Visit note: university marine robotics laboratory

They study how soft animals swim and want a soft, octopus-like swimming robot to run in their tank. It should be recognisable as an octopus, because it also appears at open days. We build to order; they would take about five a year, as students wear them out or cut them open.

What they need:
- It swims straight, turns either way in two planes, and twists about its own axis either way. The manoeuvre is chosen by hand at the tank's edge before each run, without pulling any tube off.
- Each arm sweeps at least 75 degrees in a power stroke, with a full stroke every two seconds.
- The test lane is 400 mm wide. The arms must not reach both walls, however they lie.
- For thrust tests a lever holds the robot under, down to 0.3 m. The lever's cradle takes a round body up to 65 mm across.
- All up, with its line, it weighs no more than 150 g, or it upsets the lever's balance.
- An overhead camera follows one bright orange spot, at least 6 mm across, whichever way the robot has rolled.

What it connects to:
- One venting air regulator beside the tank, with one outlet, 0 to 0.45 bar. They will not buy a second.
- The outlet takes silicone tube of 2 mm outside and 1 mm bore. They want 1 m of line.
- The line gets trodden on, so it must be replaceable without disturbing the robot.

Conditions: fresh water at room temperature, runs of a few minutes, wet hands. Nothing electrical may go in the water.

Our side: we are a small rubber-casting workshop. One technician does all the work by hand. We have no moulding press, and every tool has to be made in the house.

## Design

The robot gets one air pressure at a time, has eight arms, and needs seven ways of swimming. That conflict shapes most of the design, so I settle the arm first and then the route of the air.

At 0.3 m the water presses with 0.03 bar, so of the regulator's 0.45 bar I can count on 0.42. With no electrics in the water, motors and electric valves on board are out. The arms work on air directly.

**How long an arm, and how much of it is alive**

An arm that is active over its whole length is the obvious octopus. The line decides against it. With 0.25 bar across 1 m of 1 mm bore, it passes at first π·0.5⁴·0.025/(8·1.8e-11·1000) ≈ 34,000 mm³/s, or 34 mL/s. Eight active lengths of 40 mm hold about 11 mL of air; 140 mm of the same section would hold about 38 mL and take 3.5 times as long to fill and to vent, too slow for a two-second stroke. So each arm has a 40 mm active root and a 100 mm passive tail.

The lane would allow more length. Sockets 22 mm from the axis with 170 mm arms span 384 mm. But drag moment grows with the fourth power of length. For 8 mm of mean width at 180 degrees a second, with the bend centred 17 mm up the root, it is ½·1000·1.2·0.008·3.14²·0.123⁴/4 ≈ 2.7 N mm for a 140 mm arm. At 170 mm it is 2.4 times as much, about 6.5 N mm.

The root is 15 mm across at the base and 9 mm at the tip. One chamber would curl it but could never twist the robot. Three would bend it any way, at the price of 24 chambers to cast and feed. Two half-cones side by side do what is asked: together they curl the arm, and one alone also leans it sideways.

Plain rubber chambers would swell before they bent. Each therefore gets a winding of 0.2 mm polyester thread at 0.3 mm pitch, 130 turns. A turn carries only 0.045·0.3·7 ≈ 0.1 N. The back of the root is soft silicone, Shore 00-30, and the belly stiff silicone, Shore 40A, so stretch turns into curl. Over the round sides of the windings both skins are only 0.5 mm thick.

With about 35 mm² inside each winding and 2.6 mm to the neutral line, 0.25 bar gives 0.025·70·2.6 = 4.6 N mm of curl, against the 2.7 that the water asks. That margin belongs to the start of the stroke. As the root curls, its own rubber takes up the torque. One chamber at 0.4 bar gives 0.04·35·2.5 = 3.5 N mm of lean. There are no bearings, and the rubber opens the arm again when the air is let out.

The tail is soft silicone with four fins in a cross, up to 9 mm wide, so it pushes water in a curl or a lean. The sockets point 51 degrees off the main axis. I cast the tail with a 44 degree curve toward the belly, so that its tip trails within 7 degrees of the swimming direction when the root is vented.

**Sixteen chambers, four groups, one line**

Left and right chambers, in each half of the body, make four groups. Sixteen tubes through the underside would be a bundle that nobody could bond reliably. Instead the body is its own manifold: two half-round chambers low down and two higher up, each joined by cast channels to four arm chambers. Only four feed tubes enter, on a 4 mm radius.

The sockets sit 16.8 mm apart, and about 1.6 mm of rubber remains between the floors of their seats. That sets the 55 mm body.

The body is open at both ends so that its cores can be drawn. A dome and a bottom closure shut it. At 0.45 bar the dome is pushed off with π·16.5²·0.045 = 38 N, over a bonded ring 3 mm wide (339 mm²), which is 0.11 MPa. The dome is solid: the robot already floats, and a hollow one would add up to 18 mL of air.

Four lines, each with a tap at the tank's edge, would choose the groups too, but a robot of some 120 g would drag four tubes behind it. Plugging tubes in and out is what the customer refuses. So the supply enters a splitter behind the body, where a silicone ring turns on an 11 mm hub. Eight pockets in the ring join the supply's gallery to the ports wanted:
- 0 degrees feeds all groups: straight.
- 30 and 210 feed one half of the body: turn.
- 120 and 300 feed one chamber of every arm, left in one half and right in the other: turn in the other plane.
- 60 and 150 feed all right or all left chambers: twist.

The ring is cast with an 8.5 mm bore, so it is stretched by 29% and seals by its own grip, at an estimated twice the air's pressure. Ports not in use are shut, since an open one under water would suck it in on the return stroke.

**Making forty arms a year by hand**

Five robots need 40 roots. Every soft piece that we make is platinum-cure silicone, filled by syringe in moulds printed in the house, and fresh silicone bonds the pieces. A root is built in shots: soft skin on and between two wound cores, then the stiff skin, then each core is drawn and a liner is cast round a thinner one. The cores are straight and alike, so one shape serves left and right. Splitter, coupler and marker are printed in resin, which needs no mould; the splitter's ways also cross inside it.

Bought parts are the thread, the 2 × 1 mm silicone tube and seven stainless nipples. The tube is stretched by half over each nipple, and a 1.8 mm barb holds it.

A cap goes on each end of the root and the tail on the tip cap's tenon, with its curve toward the suckers; the tenon would also let it go on the wrong way round. Arms are bonded into the body while it is still open, so every channel can be blown through. Then come the bottom closure, feed tubes, dome and marker, and last the splitter and line. A coupler in the line lets the customer replace a trodden tether without pulling on the splitter. A damaged arm can't be replaced; it is bonded in.

**Against the brief**

- Manoeuvres by hand, no tube removed: met in the routing, with seven settings. How well each one steers is to be tested.
- Sweep of 75 degrees: to be tested. I estimate 90 degrees at 0.25 bar without load.
- Stroke every two seconds: to be tested. Filling looks like about half a second; venting is slower as pressure falls.
- Lane of 400 mm: met. Arms straight out span 2·(22 + 140) = 324 mm; at rest they span about 210 mm.
- Cradle of 65 mm: met at 55 mm.
- Depth of 0.3 m: for the curl the pressure is there, 0.25 + 0.03 = 0.28 bar of 0.45. For the lean it isn't shown: 0.4 + 0.03 leaves 0.02 bar, and the 0.4 is an estimate. It has to be measured on a first arm; above 0.42 bar the root must be made more supple. Tightness is to be tested.
- Mass of 150 g: met by estimate without ballast, with 120 g for body and arms and about 130 g all up. Ballast could bring that near 140 g, so the first robot has to be weighed with it.
- Orange spot: met, an 8 mm ball standing proud of the nose, visible at any roll.
- Regulator, tube and 1 m of line: met. Replaceable line: met for the tether, about the outer two thirds; missed for the link tube between coupler and splitter, which has to be pulled off the robot. With the coupler 20 mm behind the splitter, only a stub too short to be trodden on would stay there. But once an arm curls past about 60 degrees, its tail, unless the water holds it back, runs into the tether and the coupler's nipple. Before release a place has to be worked out for the coupler, which the model still has at the far end of that link tube, where the tails clear it and the stub is still too short to be trodden on. The tails' free swing and the robot's trim then have to be tested with it. No electrics: met.
- Fresh water at room temperature: met, since silicone, polyester, cured resin and 316 steel all stand it. Runs of a few minutes and wet hands: not shown; an arm has to be cycled that long, and the ring turned with wet fingers.
- Octopus look: met, with eight arms, a domed body and rows of suckers.
- Five a year by hand: met. A root takes four shots, so 160 a year; with caps, tails, bodies and rings it comes to 300 castings, about six a week.

Some weak spots stay open. The robot is an estimated 3 to 8 g light, so it swims at the surface unless it is held under or ballasted. The model has no ballast yet; its weight and place must be worked out before release. If full pressure is held, the limp tails close on each other and on the line; the longest safe hold must be settled along with the coupler's place. The regulator must be limited to 0.25 bar above the water's pressure where both chambers of an arm are fed; 0.45 there overstretches the seam. Nothing on the robot prevents that, so either the seam must be made to bear 0.45 bar or those settings need a relief valve. A leaning arm also curls. And with one line, nobody can steer during a run.

design.py (build123d, millimetres) builds the pieces and their assembly, and ends with product, the parts list, where each made piece names the folder of its shop programs. Its other words: bodies: what moves as one, the first standing still; joins: how the copies of a body hold; joints: a tree, each at 0 in the pose drawn; holds_by: the pair that keeps a setting, or hand, or load; springs: their two ends; order: each copy with the way it comes from, and how far; show: about six seconds of the product at work; slings: cloth or cord fast to two bodies; yearly: how many are made in a year; spec: the ratings, loads, sizes and flows of such a product; drives: what moves each axis; tools: tool points with their payload; balances: it walks, flies, swims or balances.

FILE: design.py
"""Soft octopus swimmer: a silicone bell with eight two-chamber bending arms, worked by air through a tether."""

import math

from build123d import *


# Body. Its z runs from the underside to the apex; points are (radius, height).
BODY_D, BODY_H = 55, 53
HEEL_R, HEEL_Z = 18.5, 1.5
UNDER_RIM = (26.7, 12)
RIM_Z, SEAM_Z = 14.5, 27
CREASES = [(22.5, 22), (19.5, SEAM_Z), (17.8, 31)]
RIDGE_RISE = 0.5
SKIRT_SLOPE, DOME_SLOPE = 48, 14
DOME_POINTS = [(14.8, 40.5), (9.8, 49.5)]
CLOSURE_D, WELL_D = 36, 12
WELL_RIB_T, WELL_RIB_H = 1.5, 1
CLOSURE_H, WELL_DEPTH, CLOSURE_EDGE = 4, 1.5, 0.8
LUG_AT, LUG_L, LUG_T, LUG_LEAD_IN = 9, 4, 2, 0.6  # two forks on the closure, as high as its sleeves, straddle the partition
DOME_PILOT = 1.5
BOND = 0.15  # film of fresh silicone in a seat, more than the moulds scatter
LEAD_IN = 0.4

# Arms. An arm's z leaves the socket, +x is its soft back, +y its left, and it curls toward -x.
ARMS = 8
ARM_PITCH = 360 / ARMS
SOCKET_R, SOCKET_Z, SOCKET_ANGLE = 22, 9, 51
COLLAR_D, COLLAR_R, COLLAR_AT, COLLAR_TILT = 16, 0.8, 0.3, 8  # the bead of bonding silicone under each root is cast with the body, and leads the root in
ROOT_L, ROOT_BASE_D, ROOT_TIP_D = 40, 15, 9
TAIL_L = 100
GLIDE_CURL = 20  # the roots glide curled so far, but are cast on straight cores and stand straight, vented
TAIL_BEND, TAIL_STRAIGHT = 44, 11  # the limp tail is cast in the curve in which it trails through the water
CHAMBER_BASE_D = 10
CHAMBER_TIP_D = 6.6
SKIN_T = 0.5  # thin, so that the thread encloses much area and the stiff side bends easily
STIFF_EDGE = 1  # the stiff skin ends so far short of half the girth
WEB_T, WEB_ROUND = 0.5, 1  # soft rubber between the two windings, and how far it follows their corners on the belly
LINER_WALL = 0.5  # on the flat side; the round side fills out to the thread
# A chamber that is wound nearly in the shape that air gives it hardly pries at the seam or bows into its neighbour,
# and its round corners leave a deep wedge of rubber in the seam.
CORE_CORNERS, AIR_CORNERS = (2.5, 1.2), (1.2, 0.7)  # radii under the thread and inside the liner, at base and tip
THREAD_D, THREAD_PITCH = 0.2, 0.3
CHAMBER_WALL = LINER_WALL + THREAD_D
AIR, UNDER_THREAD, OVER_THREAD = 0, LINER_WALL, CHAMBER_WALL  # the faces of a chamber's wall, by their distance from the air on the flat side
CAP_T, PLUG_H = 1, 1.5
SKIN_L = ROOT_L - CAP_T
SEAM_BEAD_D = 10  # the ring that stands proud between root and tail
TENON_W, TENON_T, TENON_L, TENON_DRAFT = 5, 3, 5, 4  # it centres the tail and sets its curve in the plane of the curl
SPIGOT_D, SPIGOT_TIP_D, SPIGOT_BORE, SPIGOT_L, SPIGOT_OFFSET = 3.2, 2.4, 1.3, 4, 2.8  # an arm's two air inlets
SUCKERS, SUCKER_FIRST, SUCKER_PITCH, SUCKER_ROW_ANGLE = 7, 4, 5.3, 52
SUCKER_BASE_D, SUCKER_TIP_D, SUCKER_H = 3.8, 3, 0.6
FIN_FOOT_T, FIN_EDGE_T, FIN_SHARE = 2.2, 1.3, 0.6  # near the tip, a fin's foot is this share of the core
TAIL_ROWS = [  # (along the tail, core diameter, width across the fins)
    (0, ROOT_TIP_D, ROOT_TIP_D), (10, 8.2, 8.4), (20, 7.4, 8.5), (30, 6.7, 8.8), (40, 6, 9), (50, 5.3, 9), (60, 4.6, 8.8),
    (70, 3.9, 8.3), (79, 3.3, 7.5), (87, 2.8, 6.2), (93, 2.3, 4.6), (97, 2, 3), (99, 1.7, 2), (TAIL_L, 1.2, 1.2),
]

# Tubes and fittings. Every channel and nipple is for silicone tube of 2 x 1 mm.
TUBE_D = 2
TUBE_BORE = 1
CHANNEL_D = TUBE_D + 2 * BOND
FEED_CIRCLE_R, FEED_END_Z, FEED_WAY_D = 4, 8.5, 1.5  # each feed tube is bonded over 7 mm, up to a shoulder
SLEEVE_D, SLEEVE_TOP, SLEEVE_DRAFT = 4, 9.5, 1  # round the feed tubes of the lower chambers
LUG_H = SLEEVE_TOP - CLOSURE_H
FEED_ANGLES = (225, 135, 45, 315)  # groups 1 to 4
NIPPLE_D, NIPPLE_IN, NIPPLE_OUT = 1.5, 5, 5
BARB_D, BARB_L, BARB_TIP_D = 1.8, 2, 1.3
CUFF_D, CUFF_BORE, CUFF_GAP, CUFF_END = 2.3, 1.45, 0.5, 6.5  # a tube's end is 0.5 tight on its nipple, and is drawn as that stretches it
SEAT_D, WAY_D = 1.9, 1.2  # a nipple's printed seat with room for epoxy, and the air ways
SPLITTER_D, SPLITTER_L, SPLITTER_EDGE, SPLITTER_AFT = 20, 17, 2.5, 36.5
COUPLER_D, COUPLER_L, COUPLER_EDGE = 8, 14, 2
FEED_REACH = FEED_END_Z + SPLITTER_AFT - SPLITTER_L / 2
MARKER_D, MARKER_SINK = 8, 0.6
STEM_D, STEM_L, BEAD_D = 3, 5, 4.2  # the bead buttons into the dome

# Selector: a silicone ring on the splitter's hub. A pocket in it joins the supply's gallery to a group's port; its plain bore shuts the port.
FLANGE_L, HUB_D, HUB_LIP_D, HUB_TIP_D = 5, 11, 12, 8  # the ring is pushed on over the coned lip
RING_D, RING_L, RING_EDGE = 19, 9, 1.5
RING_BORE, RING_PLAY = 8.5, 0.2  # drawn as cast; stretched on the hub, the bore seals with about twice the air's pressure
GALLERY_W, GALLERY_DEPTH, PORT_STEP, DUCT_D = 1.4, 2.3, 3, 1.3  # a duct runs from each nipple to its port or to the gallery's cross hole
POCKET_W, POCKET_L, POCKET_DEPTH = 1.1, 4.6, 2  # as cast; stretched, a pocket is 2 wide and 1.7 deep
TICK_W = 1  # a tick lies over each pocket and each port: where two meet, that group is fed
RING_Z = SPLITTER_L / 2 - FLANGE_L - RING_PLAY - RING_L / 2
PORT_Z, GALLERY_Z = RING_Z + PORT_STEP / 2, RING_Z - PORT_STEP / 2
STRAIGHT, TURN, TWIST = 0, 30, 60  # the ring's settings; each quarter turn further feeds the next groups round the body
TWIST_BACK = TWIST + 360 // len(FEED_ANGLES)
SETTINGS = {STRAIGHT: (1, 2, 3, 4), TURN: (1, 2), TWIST: (1, 3)}
POCKET_ANGLES = [FEED_ANGLES[group - 1] - setting for setting, groups in SETTINGS.items() for group in groups]

# Air ways in the body
LOWER_CHAMBER_D, LOWER_CHAMBER_TOP = 28, 10.5
UPPER_CHAMBER_D, UPPER_CHAMBER_FLOOR = 33, 20.5
PARTITION, CHAMBER_CORNER, BOSS_D = 2.5, 1.5, 5
LOWER_SKEW, UPPER_SKEW = 13, -19  # each partition runs between the channels of its level
RISER_D, RISER_AT, RISER_TOP = 2.8, 12, 18.4
SHORT_CHANNEL, LONG_CHANNEL = 11.8, 18.8

# The robot is a few grams light, and swims untrimmed at the surface, dome first along +x. Its tether sinks to the floor of the tank.
AXIS_H = 160  # the depth of water under the robot's axis
COUPLER_SPOT, COUPLER_HEADING = (-114, -31, COUPLER_D / 2), 220
LINK_RUN = [(-89, -4, 145), (-145, -16, 98), (-196, -36, 52), (-210, -49, 19), (-197, -58, 4), (-179, -67, 2), (-155, -65, 2)]
TETHER_RUN = [(-93, -33, 3), (-115, -47, 2), (-130, -68, 2), (-127, -102, 2)]  # only its first stretch is drawn
LINE_L = 1000  # link tube and tether together
TUBE_LEAD = 1  # straight tube beyond a cuff

CURL_FULL, LEAN_FULL, TRAIL_FULL = 90, 28, 90
LEAN_PIVOT, CURL_PIVOT, TRAIL_PIVOT = 10, 17, TAIL_STRAIGHT
CURL_BAR, LEAN_BAR, MOST_BAR = 0.25, 0.4, 0.45  # full curl with both chambers; full lean with one; the most that the regulator gives
CHAMBER_AREA = 35  # mm2 inside one winding, as a mean that counts the supple narrow end most
CURL_LEVER, LEAN_LEVER = 2.6, 2.5  # from the middle of that area to the neutral line, and to the middle of the web
CURL_SPEED, LEAN_SPEED = 180, 90  # the line fills the arms to two thirds in 0.3 s

ON_BASE = (Align.CENTER, Align.CENTER, Align.MIN)
UNDER_TOP = (Align.CENTER, Align.CENTER, Align.MAX)
LEFT, RIGHT = 1, -1
BACK, BELLY = 1, -1
ROOT_ENDS = (0, SKIN_L)


def on_root(s):
    return Pos(0, 0, s)


def on_tail(s):
    """The place at s on the tail's centre line, which starts straight and then bends evenly toward -x."""
    straight, radius = min(s, TAIL_STRAIGHT), (TAIL_L - TAIL_STRAIGHT) / math.radians(TAIL_BEND)
    return Pos(-radius, 0, straight) * Rot(0, -math.degrees((s - straight) / radius), 0) * Pos(radius, 0, 0)


def tapered(base_d, tip_d, s, length=SKIN_L):
    """The radius of a cone at s."""
    return (base_d + (tip_d - base_d) * s / length) / 2


def turned_about_z(*points):
    """A round body from its corners, as (diameter, z)."""
    with BuildPart() as part:
        with BuildSketch(Plane.XZ):
            with BuildLine():
                Polyline(*[(diameter / 2, z) for diameter, z in points], close=True)
            make_face()
        revolve(axis=Axis.Z)
    return part.part


HEADINGS = [Rot(0, 0, ARM_PITCH * (k + 0.5)) for k in range(ARMS)]
SOCKETS = [turn * Pos(SOCKET_R, 0, SOCKET_Z) * Rot(0, 180 - SOCKET_ANGLE, 0) * Rot(0, 0, 180) for turn in HEADINGS]
FEEDS = [Rot(0, 0, angle) * Pos(FEED_CIRCLE_R, 0, 0) for angle in FEED_ANGLES]
LOWER_FEEDS, UPPER_FEEDS = FEEDS[::2], FEEDS[1::2]
LUGS = [Rot(0, 0, LOWER_SKEW) * Pos(side * (PARTITION / 2 + BOND + LUG_T / 2), end * LUG_AT, CLOSURE_H) for side in (LEFT, RIGHT) for end in (1, -1)]
INLETS = [Pos(0, side * SPIGOT_OFFSET, -CAP_T) for side in (LEFT, RIGHT)]
CHAMBERS = [Rot(0, 0, 0), Rot(0, 0, 180)]  # left and right
MARKER_AT = Pos(0, 0, BODY_H + MARKER_D / 2 - MARKER_SINK)

ROBOT = Pos(0, 0, AXIS_H) * Rot(0, 90, 0) * Rot(0, 0, -ARM_PITCH / 2)
BASES = [ROBOT * socket for socket in SOCKETS]
TIPS = [base * on_root(SKIN_L) for base in BASES]
TAILS = [tip * Pos(0, 0, CAP_T) for tip in TIPS]
SPLITTER_AT = ROBOT * Pos(0, 0, -SPLITTER_AFT)
RING_AT = SPLITTER_AT * Pos(0, 0, RING_Z)
COUPLER_AT = Pos(COUPLER_SPOT) * Rot(0, 0, COUPLER_HEADING) * Rot(0, 90, 0)


# ---------------------------------------------------------------- body: stiff silicone, Shore 40A


def bell():
    """The outside of the main body: socket cone, rim, skirt, the lower ring ridge, and a collar round each socket."""
    heel, rim = (HEEL_R, HEEL_Z), (BODY_D / 2, RIM_Z)
    with BuildPart() as part:
        with BuildSketch(Plane.XZ):
            with BuildLine():
                Polyline(CREASES[1], (0, SEAM_Z), (0, HEEL_Z), heel)
                cone = Line(heel, UNDER_RIM)
                Spline(UNDER_RIM, rim, tangents=(cone % 1, (0, 1)))
                Spline(rim, CREASES[0], tangents=((0, 1), Vector(0, 1).rotate(Axis.Z, SKIRT_SLOPE)), tangent_scalars=(0.6, 1))
                SagittaArc(CREASES[0], CREASES[1], -RIDGE_RISE)
            make_face()
        revolve(axis=Axis.Z)
        with Locations(*[socket * on_root(COLLAR_AT) * Rot(0, COLLAR_TILT, 0) for socket in SOCKETS]):
            Torus(COLLAR_D / 2, COLLAR_R)
        Cylinder(BODY_D / 2, HEEL_Z, align=ON_BASE, mode=Mode.SUBTRACT)
    return part.part


def half_rounds(diameter, skew, bosses=(), less=0):
    """A pair of distribution chambers in plan; less is taken off all round."""
    with BuildSketch() as plan:
        Circle(diameter / 2 - less)
        Rectangle(PARTITION + 2 * less, 2 * diameter, rotation=skew, mode=Mode.SUBTRACT)
        fillet([v for v in plan.vertices() if abs(v.Y) > diameter / 4], CHAMBER_CORNER - less)
        if bosses:
            with Locations(*bosses):
                Circle(BOSS_D / 2, mode=Mode.SUBTRACT)
    return plan.sketch


def feed_bore(mouth_z, top_z):
    """A feed tube's seat with its lead-in and shoulder, and the air way beyond it."""
    return turned_about_z((0, mouth_z), (CHANNEL_D + 2 * LEAD_IN, mouth_z), (CHANNEL_D, mouth_z + LEAD_IN), (CHANNEL_D, FEED_END_Z),
                          (FEED_WAY_D, FEED_END_Z), (FEED_WAY_D, top_z), (0, top_z))


def lower_chambers():
    """The chambers of groups 1 and 3 over the closure's seat, a riser to each arm, and two feed bores to the upper level."""
    plan, bore = Pos(0, 0, HEEL_Z) * half_rounds(LOWER_CHAMBER_D, LOWER_SKEW, UPPER_FEEDS), feed_bore(CLOSURE_H, UPPER_CHAMBER_FLOOR)
    with BuildPart() as room:
        extrude(plan, LOWER_CHAMBER_TOP - HEEL_Z)
        with Locations((0, 0, HEEL_Z)):
            Cylinder(LOWER_CHAMBER_D / 2, CLOSURE_H - HEEL_Z, align=ON_BASE)
            with Locations(*[turn * Pos(RISER_AT, SPIGOT_OFFSET) for turn in HEADINGS]):
                Cylinder(RISER_D / 2, RISER_TOP - HEEL_Z, align=ON_BASE)
        with Locations(*UPPER_FEEDS):
            add(bore)
    return room.part


def upper_chambers():
    """The chambers of groups 2 and 4, open toward the dome."""
    plan = Pos(0, 0, UPPER_CHAMBER_FLOOR) * half_rounds(UPPER_CHAMBER_D, UPPER_SKEW)
    with BuildPart() as room:
        extrude(plan, SEAM_Z - UPPER_CHAMBER_FLOOR)
    return room.part


def channel(length):
    """A coned seat for a spigot, with a lead-in, and the channel behind it."""
    mouth, floor, depth = SPIGOT_D + 2 * BOND, SPIGOT_TIP_D + 2 * BOND, SPIGOT_L + BOND
    return turned_about_z((0, 0), (mouth + 2 * LEAD_IN, 0), (2 * tapered(mouth, floor, LEAD_IN, SPIGOT_L), -LEAD_IN), (floor, -depth),
                          (CHANNEL_D, -depth), (CHANNEL_D, -length), (0, -length))


def socket_room(reach=ROOT_BASE_D / 2):
    """An arm's seat with its two channels: the long one to an upper chamber, the short one to a riser."""
    channels = [inlet * channel(length) for inlet, length in zip(INLETS, (LONG_CHANNEL, SHORT_CHANNEL))]
    with BuildPart() as room:
        with Locations((0, 0, -CAP_T)):
            Cylinder(ROOT_BASE_D / 2 + BOND, reach, align=ON_BASE)
        add(channels)
    return room.part


def make_main_body():
    outside, lower, upper, seat = bell(), lower_chambers(), upper_chambers(), socket_room()
    with BuildPart() as part:
        add(outside)
        add([lower, upper], mode=Mode.SUBTRACT)
        with Locations(*SOCKETS):
            add(seat, mode=Mode.SUBTRACT)
    return part.part


def make_dome():
    """The top closure, with the upper ring ridge, a pilot for each upper chamber, and the marker's seat."""
    marker, pilots = make_marker(), Pos(0, 0, SEAM_Z) * half_rounds(UPPER_CHAMBER_D, UPPER_SKEW, less=BOND)
    with BuildPart() as part:
        with BuildSketch(Plane.XZ):
            with BuildLine():
                Polyline((0, BODY_H), (0, SEAM_Z), CREASES[1])
                SagittaArc(CREASES[1], CREASES[2], -RIDGE_RISE)
                Spline(CREASES[2], *DOME_POINTS, (0, BODY_H), tangents=(Vector(0, 1).rotate(Axis.Z, DOME_SLOPE), (-1, 0)))
            make_face()
        revolve(axis=Axis.Z)
        extrude(pilots, DOME_PILOT, dir=(0, 0, -1))
        chamfer(part.edges().group_by(Axis.Z)[0], LEAD_IN)
        with Locations(MARKER_AT):
            add(marker, mode=Mode.SUBTRACT)
    return part.part


def closure_bores():
    return [feed * feed_bore(WELL_DEPTH, SLEEVE_TOP) for feed in FEEDS]


def make_bottom_closure():
    """Its two sleeves anchor the lower feed tubes. Its forks stop it both ways on the partition, so that the other two bores meet the body's."""
    bores = closure_bores()
    with BuildPart() as part:
        Cylinder(CLOSURE_D / 2, HEEL_Z, align=ON_BASE)
        Cylinder(LOWER_CHAMBER_D / 2 - BOND, CLOSURE_H, align=ON_BASE)
        Cylinder(WELL_D / 2, WELL_DEPTH, align=ON_BASE, mode=Mode.SUBTRACT)
        fillet(part.edges().group_by(Axis.Z)[0], CLOSURE_EDGE)
        chamfer(part.edges().sort_by(Axis.Z)[-1], LEAD_IN)
        with BuildSketch(Plane.XY.offset(CLOSURE_H)):
            with Locations(*LOWER_FEEDS):
                Circle(SLEEVE_D / 2)
        extrude(amount=SLEEVE_TOP - CLOSURE_H, taper=SLEEVE_DRAFT)
        with Locations(*LUGS):
            Box(LUG_T, LUG_L, LUG_H, align=ON_BASE)
        chamfer(part.edges().group_by(Axis.Z)[-1].filter_by(GeomType.LINE), LUG_LEAD_IN)
        with Locations((0, 0, WELL_DEPTH)):
            Box(WELL_RIB_T, WELL_D + 2 * CLOSURE_EDGE, WELL_RIB_H, align=UNDER_TOP)
        add(bores, mode=Mode.SUBTRACT)
    return part.part


# ---------------------------------------------------------------- arm


def chamber_radius(s, face):
    if face == AIR:
        return tapered(CHAMBER_BASE_D, CHAMBER_TIP_D, s)
    return tapered(ROOT_BASE_D, ROOT_TIP_D, s) - SKIN_T - (OVER_THREAD - face)


def chamber_corner(s, face):
    base, tip = AIR_CORNERS if face == AIR else (radius + face - UNDER_THREAD for radius in CORE_CORNERS)
    return tapered(2 * base, 2 * tip, s)


def chamber_section(s, face, less=0):
    """The D shape inside one face of the left chamber's wall, at s along the root; less is taken off all round."""
    radius = chamber_radius(s, face) - less
    with BuildSketch() as section:
        Circle(radius)
        with Locations((0, WEB_T / 2 + CHAMBER_WALL - face + less + radius)):
            Rectangle(4 * radius, 2 * radius, mode=Mode.INTERSECT)
        fillet([v for v in section.vertices() if abs(v.X) > radius / 2], chamber_corner(s, face) - less)
    return on_root(s) * section.sketch


def chamber(face):
    """The half cone inside one face of the left chamber's wall."""
    sections = [chamber_section(s, face) for s in ROOT_ENDS]
    with BuildPart() as part:
        loft(sections)
    return part.part


def root_cone():
    return Cone(ROOT_BASE_D / 2, ROOT_TIP_D / 2, SKIN_L, align=ON_BASE, rotation=(0, 0, 90))


def web_edge(s):
    """Where the soft web ends on the belly: a little past the end of the windings' flat sides."""
    corner = chamber_corner(s, OVER_THREAD)
    return -math.sqrt((chamber_radius(s, OVER_THREAD) - corner) ** 2 - (corner + WEB_T / 2) ** 2) - WEB_ROUND, s


def soft_side():
    """The root's back, down to the stiff skin's edge, and a slab between the windings as far as the web goes."""
    cone = root_cone()
    with BuildPart() as part:
        add(cone)
        split(bisect_by=Plane.YZ.offset(-STIFF_EDGE), keep=Keep.TOP)
        with BuildSketch(Plane.XZ):
            Polygon((0, 0), (0, SKIN_L), web_edge(SKIN_L), web_edge(0), align=None)
        extrude(amount=chamber_corner(SKIN_L, OVER_THREAD), both=True)
    return part.part


def suckers():
    """Three staggered rows of low bumps on the belly, their feet sunk in the skin."""
    spots = [(k, 0) for k in range(SUCKERS)] + [(k + 0.5, side * SUCKER_ROW_ANGLE) for k in range(SUCKERS - 1) for side in (LEFT, RIGHT)]
    taper = math.degrees(math.atan((ROOT_BASE_D - ROOT_TIP_D) / 2 / SKIN_L))
    bumps = []
    for step, angle in spots:
        s = SUCKER_FIRST + SUCKER_PITCH * step
        radius = tapered(SUCKER_BASE_D, SUCKER_TIP_D, s)
        with BuildPart() as bump:
            Cone(radius + SUCKER_H / 2, radius - SUCKER_H / 2, 2 * SUCKER_H)
            fillet(bump.edges().sort_by(Axis.Z)[-1], SUCKER_H)
        on_skin = on_root(s) * Rot(0, 0, 180 + angle) * Pos(tapered(ROOT_BASE_D, ROOT_TIP_D, s), 0, 0)
        bumps.append(on_skin * Rot(0, 90 - taper, 45) * bump.part)
    return bumps


def make_upper_skin():
    """Soft silicone, Shore 00-30: the side that stretches, the wedge in the seam, and the web that keeps the two windings apart and their turns spaced."""
    back, wound = soft_side(), chamber(OVER_THREAD)
    with BuildPart() as part:
        add(back)
        with Locations(*CHAMBERS):
            add(wound, mode=Mode.SUBTRACT)
    return part.part


def make_lower_skin():
    """Stiff silicone, Shore 40A: the strain limiter that turns stretch into curl. Its keel fills the seam on the belly."""
    cone, bumps, back, wound = root_cone(), suckers(), soft_side(), chamber(OVER_THREAD)
    with BuildPart() as part:
        add(cone)
        split(bisect_by=Plane.YZ.offset(-STIFF_EDGE), keep=Keep.BOTTOM)
        add(bumps)
        add(back, mode=Mode.SUBTRACT)
        with Locations(*CHAMBERS):
            add(wound, mode=Mode.SUBTRACT)
    return part.part


def wall_layer(inner, outer):
    """A layer of a half-cone chamber's wall, between two of its faces."""
    outside, inside = chamber(outer), chamber(inner)
    with BuildPart() as part:
        add(outside)
        add(inside, mode=Mode.SUBTRACT)
    return part.part


def make_liner():
    """Soft silicone, Shore 00-30, cast in place inside its winding: it holds the air and keeps it off the thread."""
    return wall_layer(AIR, UNDER_THREAD)


def make_winding():
    return wall_layer(UNDER_THREAD, OVER_THREAD)


def make_base_cap():
    """Stiff silicone: a plug for each chamber, and behind it a coned spigot that finds its seat in the socket."""
    plugs = [[side * chamber_section(s, AIR, BOND) for s in (0, PLUG_H)] for side in CHAMBERS]
    with BuildPart() as part:
        Cylinder(ROOT_BASE_D / 2, CAP_T, align=UNDER_TOP)
        chamfer(part.edges().sort_by(Axis.Z)[0], LEAD_IN)
        for sections in plugs:
            loft(sections)
        chamfer(part.edges().group_by(Axis.Z)[-1], LEAD_IN)
        with Locations(*INLETS):
            Cone(SPIGOT_TIP_D / 2, SPIGOT_D / 2, SPIGOT_L, align=UNDER_TOP)
            Hole(SPIGOT_BORE / 2)
    return part.part


def tenon(more=0):
    """The tail's flat, tapered tenon; more is added all round."""
    with BuildPart() as part:
        with BuildSketch():
            SlotOverall(TENON_W + 2 * more, TENON_T + 2 * more, rotation=90)
        extrude(amount=TENON_L + more, taper=TENON_DRAFT)
        fillet(part.edges().group_by(Axis.Z)[-1], TENON_T / 4)
    return part.part


def make_tip_cap():
    """Stiff silicone: it shuts both chambers and carries the tail."""
    plugs, peg = [side * on_root(-SKIN_L) * chamber_section(SKIN_L, AIR, BOND) for side in CHAMBERS], tenon()
    with BuildPart() as part:
        with BuildSketch(Plane.XZ):
            with BuildLine():
                Polyline((ROOT_TIP_D / 2, 0), (0, 0), (0, CAP_T), (ROOT_TIP_D / 2, CAP_T))
                ThreePointArc((ROOT_TIP_D / 2, CAP_T), (SEAM_BEAD_D / 2, CAP_T / 2), (ROOT_TIP_D / 2, 0))
            make_face()
        revolve(axis=Axis.Z)
        for plan in plugs:
            extrude(plan, PLUG_H, dir=(0, 0, -1))
        chamfer(part.edges().group_by(Axis.Z)[0], LEAD_IN)
        with Locations((0, 0, CAP_T)):
            add(peg)
    return part.part


def tail_section(core_d, width):
    """A round core with four drafted fins in a cross; where the width is the core's, it is round."""
    core, edge = core_d / 2, width / 2
    foot = min(FIN_FOOT_T, FIN_SHARE * core_d) / 2
    land = foot * FIN_EDGE_T / FIN_FOOT_T
    at_foot, at_edge = math.sqrt(core**2 - foot**2), math.sqrt(edge**2 - land**2)
    corners = [(at_foot, -foot), (at_edge, -land), (at_edge, land), (at_foot, foot), (foot, at_foot)]
    with BuildSketch() as section:
        with BuildLine():
            for angle in range(0, 360, 90):
                a, b, c, d, e = (Vector(corner).rotate(Axis.Z, angle) for corner in corners)
                Line(a, b)
                RadiusArc(b, c, -edge)
                Line(c, d)
                RadiusArc(d, e, -core)
        make_face()
    return section.sketch


def make_tail():
    """Soft silicone, Shore 00-30: the paddle that makes the thrust."""
    sections, mortise = [on_tail(s) * tail_section(core_d, width) for s, core_d, width in TAIL_ROWS], tenon(BOND)
    with BuildPart() as part:
        loft(sections)
        add(mortise, mode=Mode.SUBTRACT)
    return part.part


# ---------------------------------------------------------------- marker, fittings and tubes


def make_marker():
    with BuildPart() as part:
        Sphere(MARKER_D / 2)
        with Locations((0, 0, -MARKER_D / 2 - STEM_L)):
            Cylinder(STEM_D / 2, MARKER_D / 2 + STEM_L, align=ON_BASE)
            Sphere(BEAD_D / 2)
    return part.part


def outlet(length):
    """A fitting's ports lie on its end faces, with z pointing out of them."""
    return Pos(0, 0, length / 2)


def inlet(length):
    return Rot(180, 0, 0) * outlet(length)


FEED_PORTS = [feed * outlet(SPLITTER_L) for feed in FEEDS]
SPLITTER_PORTS = [*FEED_PORTS, inlet(SPLITTER_L)]
COUPLER_PORTS = [outlet(COUPLER_L), inlet(COUPLER_L)]
NIPPLES = [*[SPLITTER_AT * port for port in SPLITTER_PORTS], *[COUPLER_AT * port for port in COUPLER_PORTS]]


def make_splitter():
    """The line comes in on the axis and fills a gallery round the hub. Beside it lie four ports, one for each feed tube."""
    fore, aft, flange = SPLITTER_L / 2, -SPLITTER_L / 2, SPLITTER_L / 2 - FLANGE_L
    shoulder, floor_d = RING_Z - RING_L / 2 - RING_PLAY, HUB_D - 2 * GALLERY_DEPTH
    front, back = GALLERY_Z + GALLERY_W / 2, GALLERY_Z - GALLERY_W / 2
    blank = turned_about_z(
        (0, fore), (SPLITTER_D, fore), (SPLITTER_D, flange), (HUB_D, flange),
        (HUB_D, front), (floor_d, front), (floor_d, back), (HUB_D, back),
        (HUB_D, shoulder), (HUB_LIP_D, shoulder), (HUB_LIP_D, shoulder - 2 * LEAD_IN), (HUB_TIP_D, aft), (0, aft))
    with BuildPart() as part:
        add(blank)
        fillet(part.edges().filter_by(GeomType.CIRCLE).sort_by(Axis.Z)[-1], SPLITTER_EDGE)
        with Locations(*SPLITTER_PORTS):
            CounterSinkHole(SEAT_D / 2, SEAT_D / 2 + LEAD_IN, NIPPLE_IN, 90)
        with Locations((0, 0, GALLERY_Z)):
            Cylinder(WAY_D / 2, HUB_D, rotation=(90, 0, 0), mode=Mode.SUBTRACT)
        with Locations((0, 0, aft)):
            Cylinder(DUCT_D / 2, front - aft, align=ON_BASE, mode=Mode.SUBTRACT)
        with Locations(*[feed * Pos(0, 0, PORT_Z) for feed in FEEDS]):
            Cylinder(WAY_D / 2, HUB_D / 2, rotation=(0, 90, 0), align=ON_BASE, mode=Mode.SUBTRACT)
        with Locations(*FEED_PORTS):
            Hole(DUCT_D / 2, fore - PORT_Z + DUCT_D / 2)
        with Locations(*[Rot(0, 0, angle) * Pos(SPLITTER_D / 2, 0, flange) for angle in FEED_ANGLES]):
            Cylinder(TICK_W / 2, FLANGE_L, align=ON_BASE, mode=Mode.SUBTRACT)
    return part.part


def ring_bore():
    """The selector ring's bore, with its lead-in and its eight pockets."""
    end, mouth = RING_L / 2, RING_BORE + 2 * LEAD_IN
    bore = turned_about_z((0, end), (mouth, end), (RING_BORE, end - LEAD_IN), (RING_BORE, -end), (0, -end))
    with BuildPart() as room:
        add(bore)
        with BuildSketch(*[Plane.YZ.rotated((0, 0, angle)) for angle in POCKET_ANGLES]):
            SlotOverall(POCKET_L, POCKET_W, rotation=90)
        extrude(amount=RING_BORE / 2 + POCKET_DEPTH)
    return room.part


def make_selector_ring():
    """Stiff silicone, blue. It turns on a film of PTFE grease, and its own grip keeps it where it is set."""
    bore = ring_bore()
    with BuildPart() as part:
        Cylinder(RING_D / 2, RING_L)
        fillet(part.edges().sort_by(Axis.Z)[0], RING_EDGE)
        add(bore, mode=Mode.SUBTRACT)
        with Locations(*[Rot(0, 0, angle) * Pos(RING_D / 2, 0) for angle in POCKET_ANGLES]):
            Cylinder(TICK_W / 2, RING_L, mode=Mode.SUBTRACT)
    return part.part


def make_coupler():
    with BuildPart() as part:
        Cylinder(COUPLER_D / 2, COUPLER_L)
        fillet(part.edges().filter_by(GeomType.CIRCLE), COUPLER_EDGE)
        Hole(WAY_D / 2)
        with Locations(*COUPLER_PORTS):
            CounterSinkHole(SEAT_D / 2, SEAT_D / 2 + LEAD_IN, NIPPLE_IN, 90)
    return part.part


def make_hose_nipple():
    neck = NIPPLE_OUT - BARB_L
    return turned_about_z((TUBE_BORE, -NIPPLE_IN), (NIPPLE_D, -NIPPLE_IN), (NIPPLE_D, neck), (BARB_D, neck), (BARB_TIP_D, NIPPLE_OUT), (TUBE_BORE, NIPPLE_OUT))


def cuff():
    """A tube's end, stretched by half over a nipple; the barb bites into it."""
    return turned_about_z((CUFF_BORE, CUFF_GAP), (CUFF_D, CUFF_GAP), (CUFF_D, NIPPLE_OUT), (TUBE_D, CUFF_END), (TUBE_BORE, CUFF_END), (CUFF_BORE, NIPPLE_OUT))


def lead(port):
    """The straight stretch of a tube beyond its cuff."""
    return (port * Pos(0, 0, CUFF_END)).position, (port * Pos(0, 0, CUFF_END + TUBE_LEAD)).position


def swept_tube(path, *ports):
    """A tube along a path, with a cuff at each of the ports."""
    cuffs = [port * cuff() for port in ports]
    with BuildPart() as part:
        with BuildSketch(Plane(ports[0] * Pos(0, 0, CUFF_END))):
            Circle(TUBE_D / 2)
            Circle(TUBE_BORE / 2, mode=Mode.SUBTRACT)
        sweep(path=path)
        add(cuffs)
    return part.part


def make_feed_tube():
    return swept_tube(Line((0, 0, CUFF_END), (0, 0, FEED_REACH)), Location())


LINK_ENDS = SPLITTER_AT * inlet(SPLITTER_L), COUPLER_AT * outlet(COUPLER_L)
TETHER_END = COUPLER_AT * inlet(COUPLER_L)


def link_path():
    with BuildLine() as path:
        first, last = Line(*lead(LINK_ENDS[0])), Line(*lead(LINK_ENDS[1]))
        Spline(first @ 1, *LINK_RUN, last @ 1, tangents=(first % 1, -(last % 1)))
    return path.wire()


def make_link_tube():
    return swept_tube(link_path(), *LINK_ENDS)


def tether_path():
    with BuildLine() as path:
        stretch = Line(*lead(TETHER_END))
        for point in TETHER_RUN:
            stretch = TangentArc(stretch @ 1, point, tangent=stretch % 1)
    return path.wire()


def make_tether():
    return swept_tube(tether_path(), TETHER_END)


if __name__ == "__main__":
    upper_skin, lower_skin, tail = make_upper_skin(), make_lower_skin(), make_tail()
    liner, thread = make_liner(), make_winding()
    base_cap, tip_cap = make_base_cap(), make_tip_cap()
    feed_tube, nipple = make_feed_tube(), make_hose_nipple()
    assembly = Compound(children=[
        ROBOT * make_main_body(),  # Main body-1
        ROBOT * make_dome(),  # Dome-1
        ROBOT * make_bottom_closure(),  # Bottom closure-1
        ROBOT * MARKER_AT * make_marker(),  # Marker-1
        *[base * base_cap for base in BASES],  # Base cap
        *[base * upper_skin for base in BASES],  # Upper skin
        *[base * lower_skin for base in BASES],  # Lower skin
        *[base * side * thread for base in BASES for side in CHAMBERS],  # Winding
        *[base * side * liner for base in BASES for side in CHAMBERS],  # Liner
        *[tip * tip_cap for tip in TIPS],  # Tip cap
        *[place * tail for place in TAILS],  # Tail
        *[SPLITTER_AT * port * feed_tube for port in FEED_PORTS],  # Feed tube
        SPLITTER_AT * make_splitter(),  # Splitter-1
        RING_AT * make_selector_ring(),  # Selector ring-1
        *[place * nipple for place in NIPPLES],  # Hose nipple
        make_link_tube(),  # Link tube-1
        COUPLER_AT * make_coupler(),  # Coupler-1
        make_tether(),  # Tether-1
    ])


# ---------------------------------------------------------------- product

NUMBERS = range(1, ARMS + 1)
GROUPS = range(1, len(FEEDS) + 1)
FORE, AFT = [1, 0, 0], [-1, 0, 0]
STIFF, SOFT, SOFT_OVER_THREAD = "#ebc6c0 rubber", "#c9c9d2 translucent plastic", "#eee0da rubber"
BLUE = "#1f4c9c"


def spot(place):
    return list(place.position)


def way(place, x=0, y=0, z=0):
    """A direction given in a place's own axes."""
    return list((place * Pos(x, y, z)).position - place.position)


def made(name, material, finish, **more):
    return {name: {"folder": name.lower().replace(" ", "_"), "material": material, "finish": finish, **more}}


def tube(name, length):
    return {name: {"bought": f"silicone tube {TUBE_D} x {TUBE_BORE} mm, {length:g} mm long", "material": "silicone", "finish": SOFT, "tube": TUBE_D}}


def skins(n):
    return [f"Upper skin-{n}", f"Lower skin-{n}"]


def pair(name, n):
    """The left and the right copy in arm n."""
    return [f"{name}-{2 * n - 1}", f"{name}-{2 * n}"]


def layers(n):
    return skins(n) + pair("Liner", n) + pair("Winding", n)


def arm_bodies(n):
    return {f"root {n}": layers(n), f"tip {n}": [f"Tip cap-{n}"], f"tail {n}": [f"Tail-{n}"]}


def arm_joints(n):
    base, liner = BASES[n - 1], pair("Liner", n)[0]
    inward = way(base, y=-1)
    return [
        # One chamber alone also bends the root aside, toward the other chamber.
        {"name": f"lean {n}", "type": "hinge", "on": "body", "moves": f"root {n}", "at": spot(base * on_root(LEAN_PIVOT)), "axis": way(base, x=1),
         "range": [-LEAN_FULL, LEAN_FULL], "flexes": liner},
        # Both chambers curl the root through a right angle, and its rubber brings it back to straight.
        {"name": f"curl {n}", "type": "hinge", "on": f"root {n}", "moves": f"tip {n}", "at": spot(base * on_root(CURL_PIVOT)), "axis": inward,
         "range": [0, CURL_FULL], "flexes": liner},
        {"name": f"trail {n}", "type": "hinge", "on": f"tip {n}", "moves": f"tail {n}", "at": spot(TAILS[n - 1] * on_tail(TRAIL_PIVOT)), "axis": inward,
         "range": [-TRAIL_FULL, TRAIL_FULL], "flexes": f"Tail-{n}", "holds_by": "load"},
    ]


def arm_springs(n):
    """Skins and liners are the arm's return spring: each is bonded to the base cap at one end and to the tip cap at the other, and air stretches it."""
    def end(s, angle):
        return spot(BASES[n - 1] * Rot(0, 0, angle) * Pos(chamber_radius(s, UNDER_THREAD), 0, s))

    return [{"copy": layer, "from": ["body", end(0, angle)], "to": [f"tip {n}", end(SKIN_L, angle)]}
            for layer, angle in zip(skins(n) + pair("Liner", n), (0, 180, 90, -90))]


def torque(bar, chambers, lever):
    """N m from pressure, area and lever."""
    return round(bar / 10 * chambers * CHAMBER_AREA * lever / 1000, 4)


def arm_drives(n):
    liner = pair("Liner", n)[0]
    return [
        {"joint": f"lean {n}", "by": [f"Base cap-{n}", liner], "speed": LEAN_SPEED,
         "rated": torque(LEAN_BAR, 1, LEAN_LEVER), "peak": torque(MOST_BAR, 1, LEAN_LEVER)},
        {"joint": f"curl {n}", "by": [liner, f"Tip cap-{n}"], "speed": CURL_SPEED,
         "rated": torque(CURL_BAR, 2, CURL_LEVER), "peak": torque(MOST_BAR, 2, CURL_LEVER)},
    ]


def arm_joins(n):
    """Every glue here is fresh silicone of the same cure. One film bonds each cap to the ends of all the layers and round both plugs."""
    (left_liner, right_liner), windings = pair("Liner", n), pair("Winding", n)
    return [
        *[[skin, thread, "overmould"] for skin in skins(n) for thread in windings],
        [f"Lower skin-{n}", f"Upper skin-{n}", "overmould"],
        [right_liner, windings[1], "overmould"],
        [left_liner, f"Tip cap-{n}", "glue"],
        [f"Tail-{n}", f"Tip cap-{n}", "glue"],
        # A nylon line lies through each spigot and channel while this cures, and is drawn out through the open body.
        [f"Base cap-{n}", "Main body-1", "glue"],
    ]


def arm_order(n):
    """The thread is wound on two cores, which stay for both skins. Each is then drawn, and a liner is cast round a thinner one."""
    base = BASES[n - 1]
    steps = [
        {"put": pair("Winding", n), "in_place": "wound"},
        {"put": [f"Upper skin-{n}"], "from": way(base, x=BACK), "travel": 20},
        {"put": [f"Lower skin-{n}"], "from": way(base, x=BELLY), "travel": 15},
        {"put": pair("Liner", n), "from": way(base, z=-1), "travel": 45},
        {"put": [f"Tip cap-{n}"], "from": way(base, z=1), "travel": 10},
        {"put": [f"Base cap-{n}"], "from": way(base, z=-1), "travel": 10},
        {"put": [f"Tail-{n}"], "from": way(base, z=1), "travel": 15},
    ]
    return [{"group": f"arm {n}", "steps": steps}, {"put": [f"@arm {n}"], "from": way(base, z=1), "travel": 25}]


def stroke(seconds, curl, trail, lean=0, arms=NUMBERS):
    return {"move": {f"{joint} {n}": value for n in arms for joint, value in (("curl", curl), ("trail", trail), ("lean", lean))}, "seconds": seconds}


def select(setting):
    return {"move": {"selector": setting}, "seconds": 0.2}


FIRST_HALF = range(3, 7)  # the arms of groups 1 and 2
SUPPLY = list(tether_path() @ 0.99)
LINK_L = round(link_path().length + 2 * (CUFF_END - CUFF_GAP))
FEED_TUBES = [f"Feed tube-{group}" for group in GROUPS]
FEED_NIPPLES = [f"Hose nipple-{group}" for group in GROUPS]
SPLITTER_IN, COUPLER_OUT, COUPLER_IN = "Hose nipple-5", "Hose nipple-6", "Hose nipple-7"

# Supply: air only, from a venting regulator beside the tank, through one line. No wire, board or sensor is on the robot.
# The regulator is the arms' only limit: 0.25 bar where both chambers of an arm are fed, 0.45 bar where one is.
# The air runs through tether, coupler, link tube, splitter and selector ring into the four feed tubes:
#   Feed tube-1: lower chamber, risers, right liners of arms 3 to 6      Feed tube-2: upper chamber, left liners of arms 3 to 6
#   Feed tube-3: lower chamber, risers, right liners of arms 7, 8, 1, 2  Feed tube-4: upper chamber, left liners of arms 7, 8, 1, 2
# The ring is turned by hand between runs, with the air let out; no tube comes off. It feeds, at so many degrees:
#   straight on: 0, all four      turn: 30, groups 1 and 2; 210, groups 3 and 4      turn in the other plane: 120, groups 1 and 4; 300, groups 2 and 3
#   twist: 60, groups 1 and 3; 150, groups 2 and 4
# An idle group is shut, since an open one would draw water. Its air rises to 0.035 bar, which the regulator makes up.
product = {
    "name": "Soft octopus underwater swimming robot",
    "yearly": 5,  # a laboratory's prototypes, cast by hand
    "pieces": {
        # "silicone" is two platinum-cure grades: Shore 40A from the main body to the lower skin, Shore 00-30 from there to the tail
        **made("Main body", "silicone", STIFF),
        **made("Dome", "silicone", STIFF),
        **made("Bottom closure", "silicone", STIFF),
        **made("Base cap", "silicone", STIFF),
        **made("Tip cap", "silicone", STIFF),
        **made("Selector ring", "silicone", f"{BLUE} rubber"),
        **made("Lower skin", "silicone", STIFF),
        **made("Upper skin", "silicone", SOFT_OVER_THREAD),
        **made("Liner", "silicone", SOFT, flexible=True),
        **made("Tail", "silicone", SOFT),
        **made("Marker", "resin", "#ff5a14 plastic"),
        **made("Splitter", "resin", f"{BLUE} plastic"),
        **made("Coupler", "resin", "#35174f plastic"),
        "Winding": {"bought": f"polyester thread {THREAD_D} mm, wound at a pitch of {THREAD_PITCH} mm", "material": "polyester thread", "finish": "white plastic", "grams": 0.14},
        **tube("Feed tube", FEED_REACH - CUFF_GAP),
        **tube("Link tube", LINK_L),
        **tube("Tether", LINE_L - LINK_L),
        "Hose nipple": {"bought": f"barbed hose nipple for {TUBE_BORE} mm bore, {NIPPLE_D} x {NIPPLE_IN + NIPPLE_OUT} mm", "material": "stainless steel 316", "finish": "stainless steel"},
    },
    "bodies": {"body": ["Main body-1"], "selector": ["Selector ring-1"], **{name: copies for n in NUMBERS for name, copies in arm_bodies(n).items()}},
    "joints": [
        *[joint for n in NUMBERS for joint in arm_joints(n)],
        {"name": "selector", "type": "hinge", "on": "body", "moves": "selector", "at": spot(RING_AT), "axis": FORE, "holds_by": ["Selector ring-1", "Splitter-1"]},
    ],
    "drives": [drive for n in NUMBERS for drive in arm_drives(n)],
    "tools": [{"on": f"Tail-{n}", "at": spot(TAILS[n - 1] * on_tail(TAIL_L)), "payload_kg": 0} for n in NUMBERS],  # the tails push water and carry nothing
    "springs": [spring for n in NUMBERS for spring in arm_springs(n)],
    "slings": [[thread, "body", f"tip {n}"] for n in NUMBERS for thread in pair("Winding", n)],
    "joins": [
        *[join for n in NUMBERS for join in arm_joins(n)],
        ["Dome-1", "Main body-1", "glue"],
        ["Bottom closure-1", "Main body-1", "glue"],
        *[[feed, "Bottom closure-1", "glue"] for feed in FEED_TUBES],
        *[[feed, "Main body-1", "glue"] for feed in FEED_TUBES[1::2]],
        *[[stem, "Splitter-1", "glue"] for stem in (*FEED_NIPPLES, SPLITTER_IN)],  # epoxy
        *[[stem, "Coupler-1", "glue"] for stem in (COUPLER_OUT, COUPLER_IN)],  # epoxy
        *[[end, stem, "press"] for end, stem in zip(FEED_TUBES, FEED_NIPPLES)],
        ["Link tube-1", SPLITTER_IN, "press"],
        ["Link tube-1", COUPLER_OUT, "press"],
        ["Tether-1", COUPLER_IN, "press"],
        ["Marker-1", "Dome-1", "snap"],
    ],
    "order": [
        {"put": ["Main body-1"]},
        *[step for n in NUMBERS for step in arm_order(n)],
        {"put": ["Bottom closure-1"], "from": AFT, "travel": 20},
        {"put": FEED_TUBES, "from": AFT, "travel": 20},
        {"put": ["Dome-1"], "from": FORE, "travel": 20},
        {"put": ["Marker-1"], "from": FORE, "travel": 15},
        {"group": "splitter", "steps": [
            {"put": ["Splitter-1"]},
            {"put": FEED_NIPPLES, "from": FORE, "travel": 10},
            {"put": [SPLITTER_IN], "from": AFT, "travel": 10},
            {"put": ["Selector ring-1"], "from": AFT, "travel": 20},
        ]},
        {"put": ["@splitter"], "from": AFT, "travel": 15},
        {"put": ["Link tube-1"], "from": AFT, "travel": 15},
        {"group": "coupler", "steps": [
            {"put": ["Coupler-1"]},
            {"put": [COUPLER_OUT], "from": way(COUPLER_AT, z=1), "travel": 10},
            {"put": [COUPLER_IN], "from": way(COUPLER_AT, z=-1), "travel": 10},
        ]},
        {"put": ["@coupler"], "from": way(COUPLER_AT, z=-1), "travel": 10},
        {"put": ["Tether-1"], "from": way(COUPLER_AT, z=-1), "travel": 10},
    ],
    "show": [
        stroke(0.6, CURL_FULL, -75),  # all groups: the power stroke
        stroke(0.4, 45, -10),
        stroke(0.3, GLIDE_CURL, 0),  # glide
        stroke(0.4, 0, 15),  # vented: the roots open, and the tails lag
        select(TURN),
        stroke(0.5, 60, -35, arms=FIRST_HALF),
        stroke(0.7, 0, 0),
        select(TWIST),
        stroke(0.6, 70, -50, -LEAN_FULL),
        stroke(0.7, 0, 0),
        select(TWIST_BACK),
        stroke(0.6, 70, -50, LEAN_FULL),
        stroke(0.7, 0, 0),
    ],
    "balances": True,
    "spec": {
        "grams": 120,
        "depth_m": 0.3,
        "use": "wet",
        "flows": [
            {"of": "air", "bar": MOST_BAR, "bore": TUBE_BORE, "in": SUPPLY, "out": spot(base * on_root(SKIN_L / 4) * Pos(0, side * SPIGOT_OFFSET, 0)),
             "open": {"selector": STRAIGHT}, "shut": {"selector": idle}}
            for base in BASES[::ARMS // 2] for side, idle in ((LEFT, TWIST), (RIGHT, TWIST_BACK))
        ],
    },
}
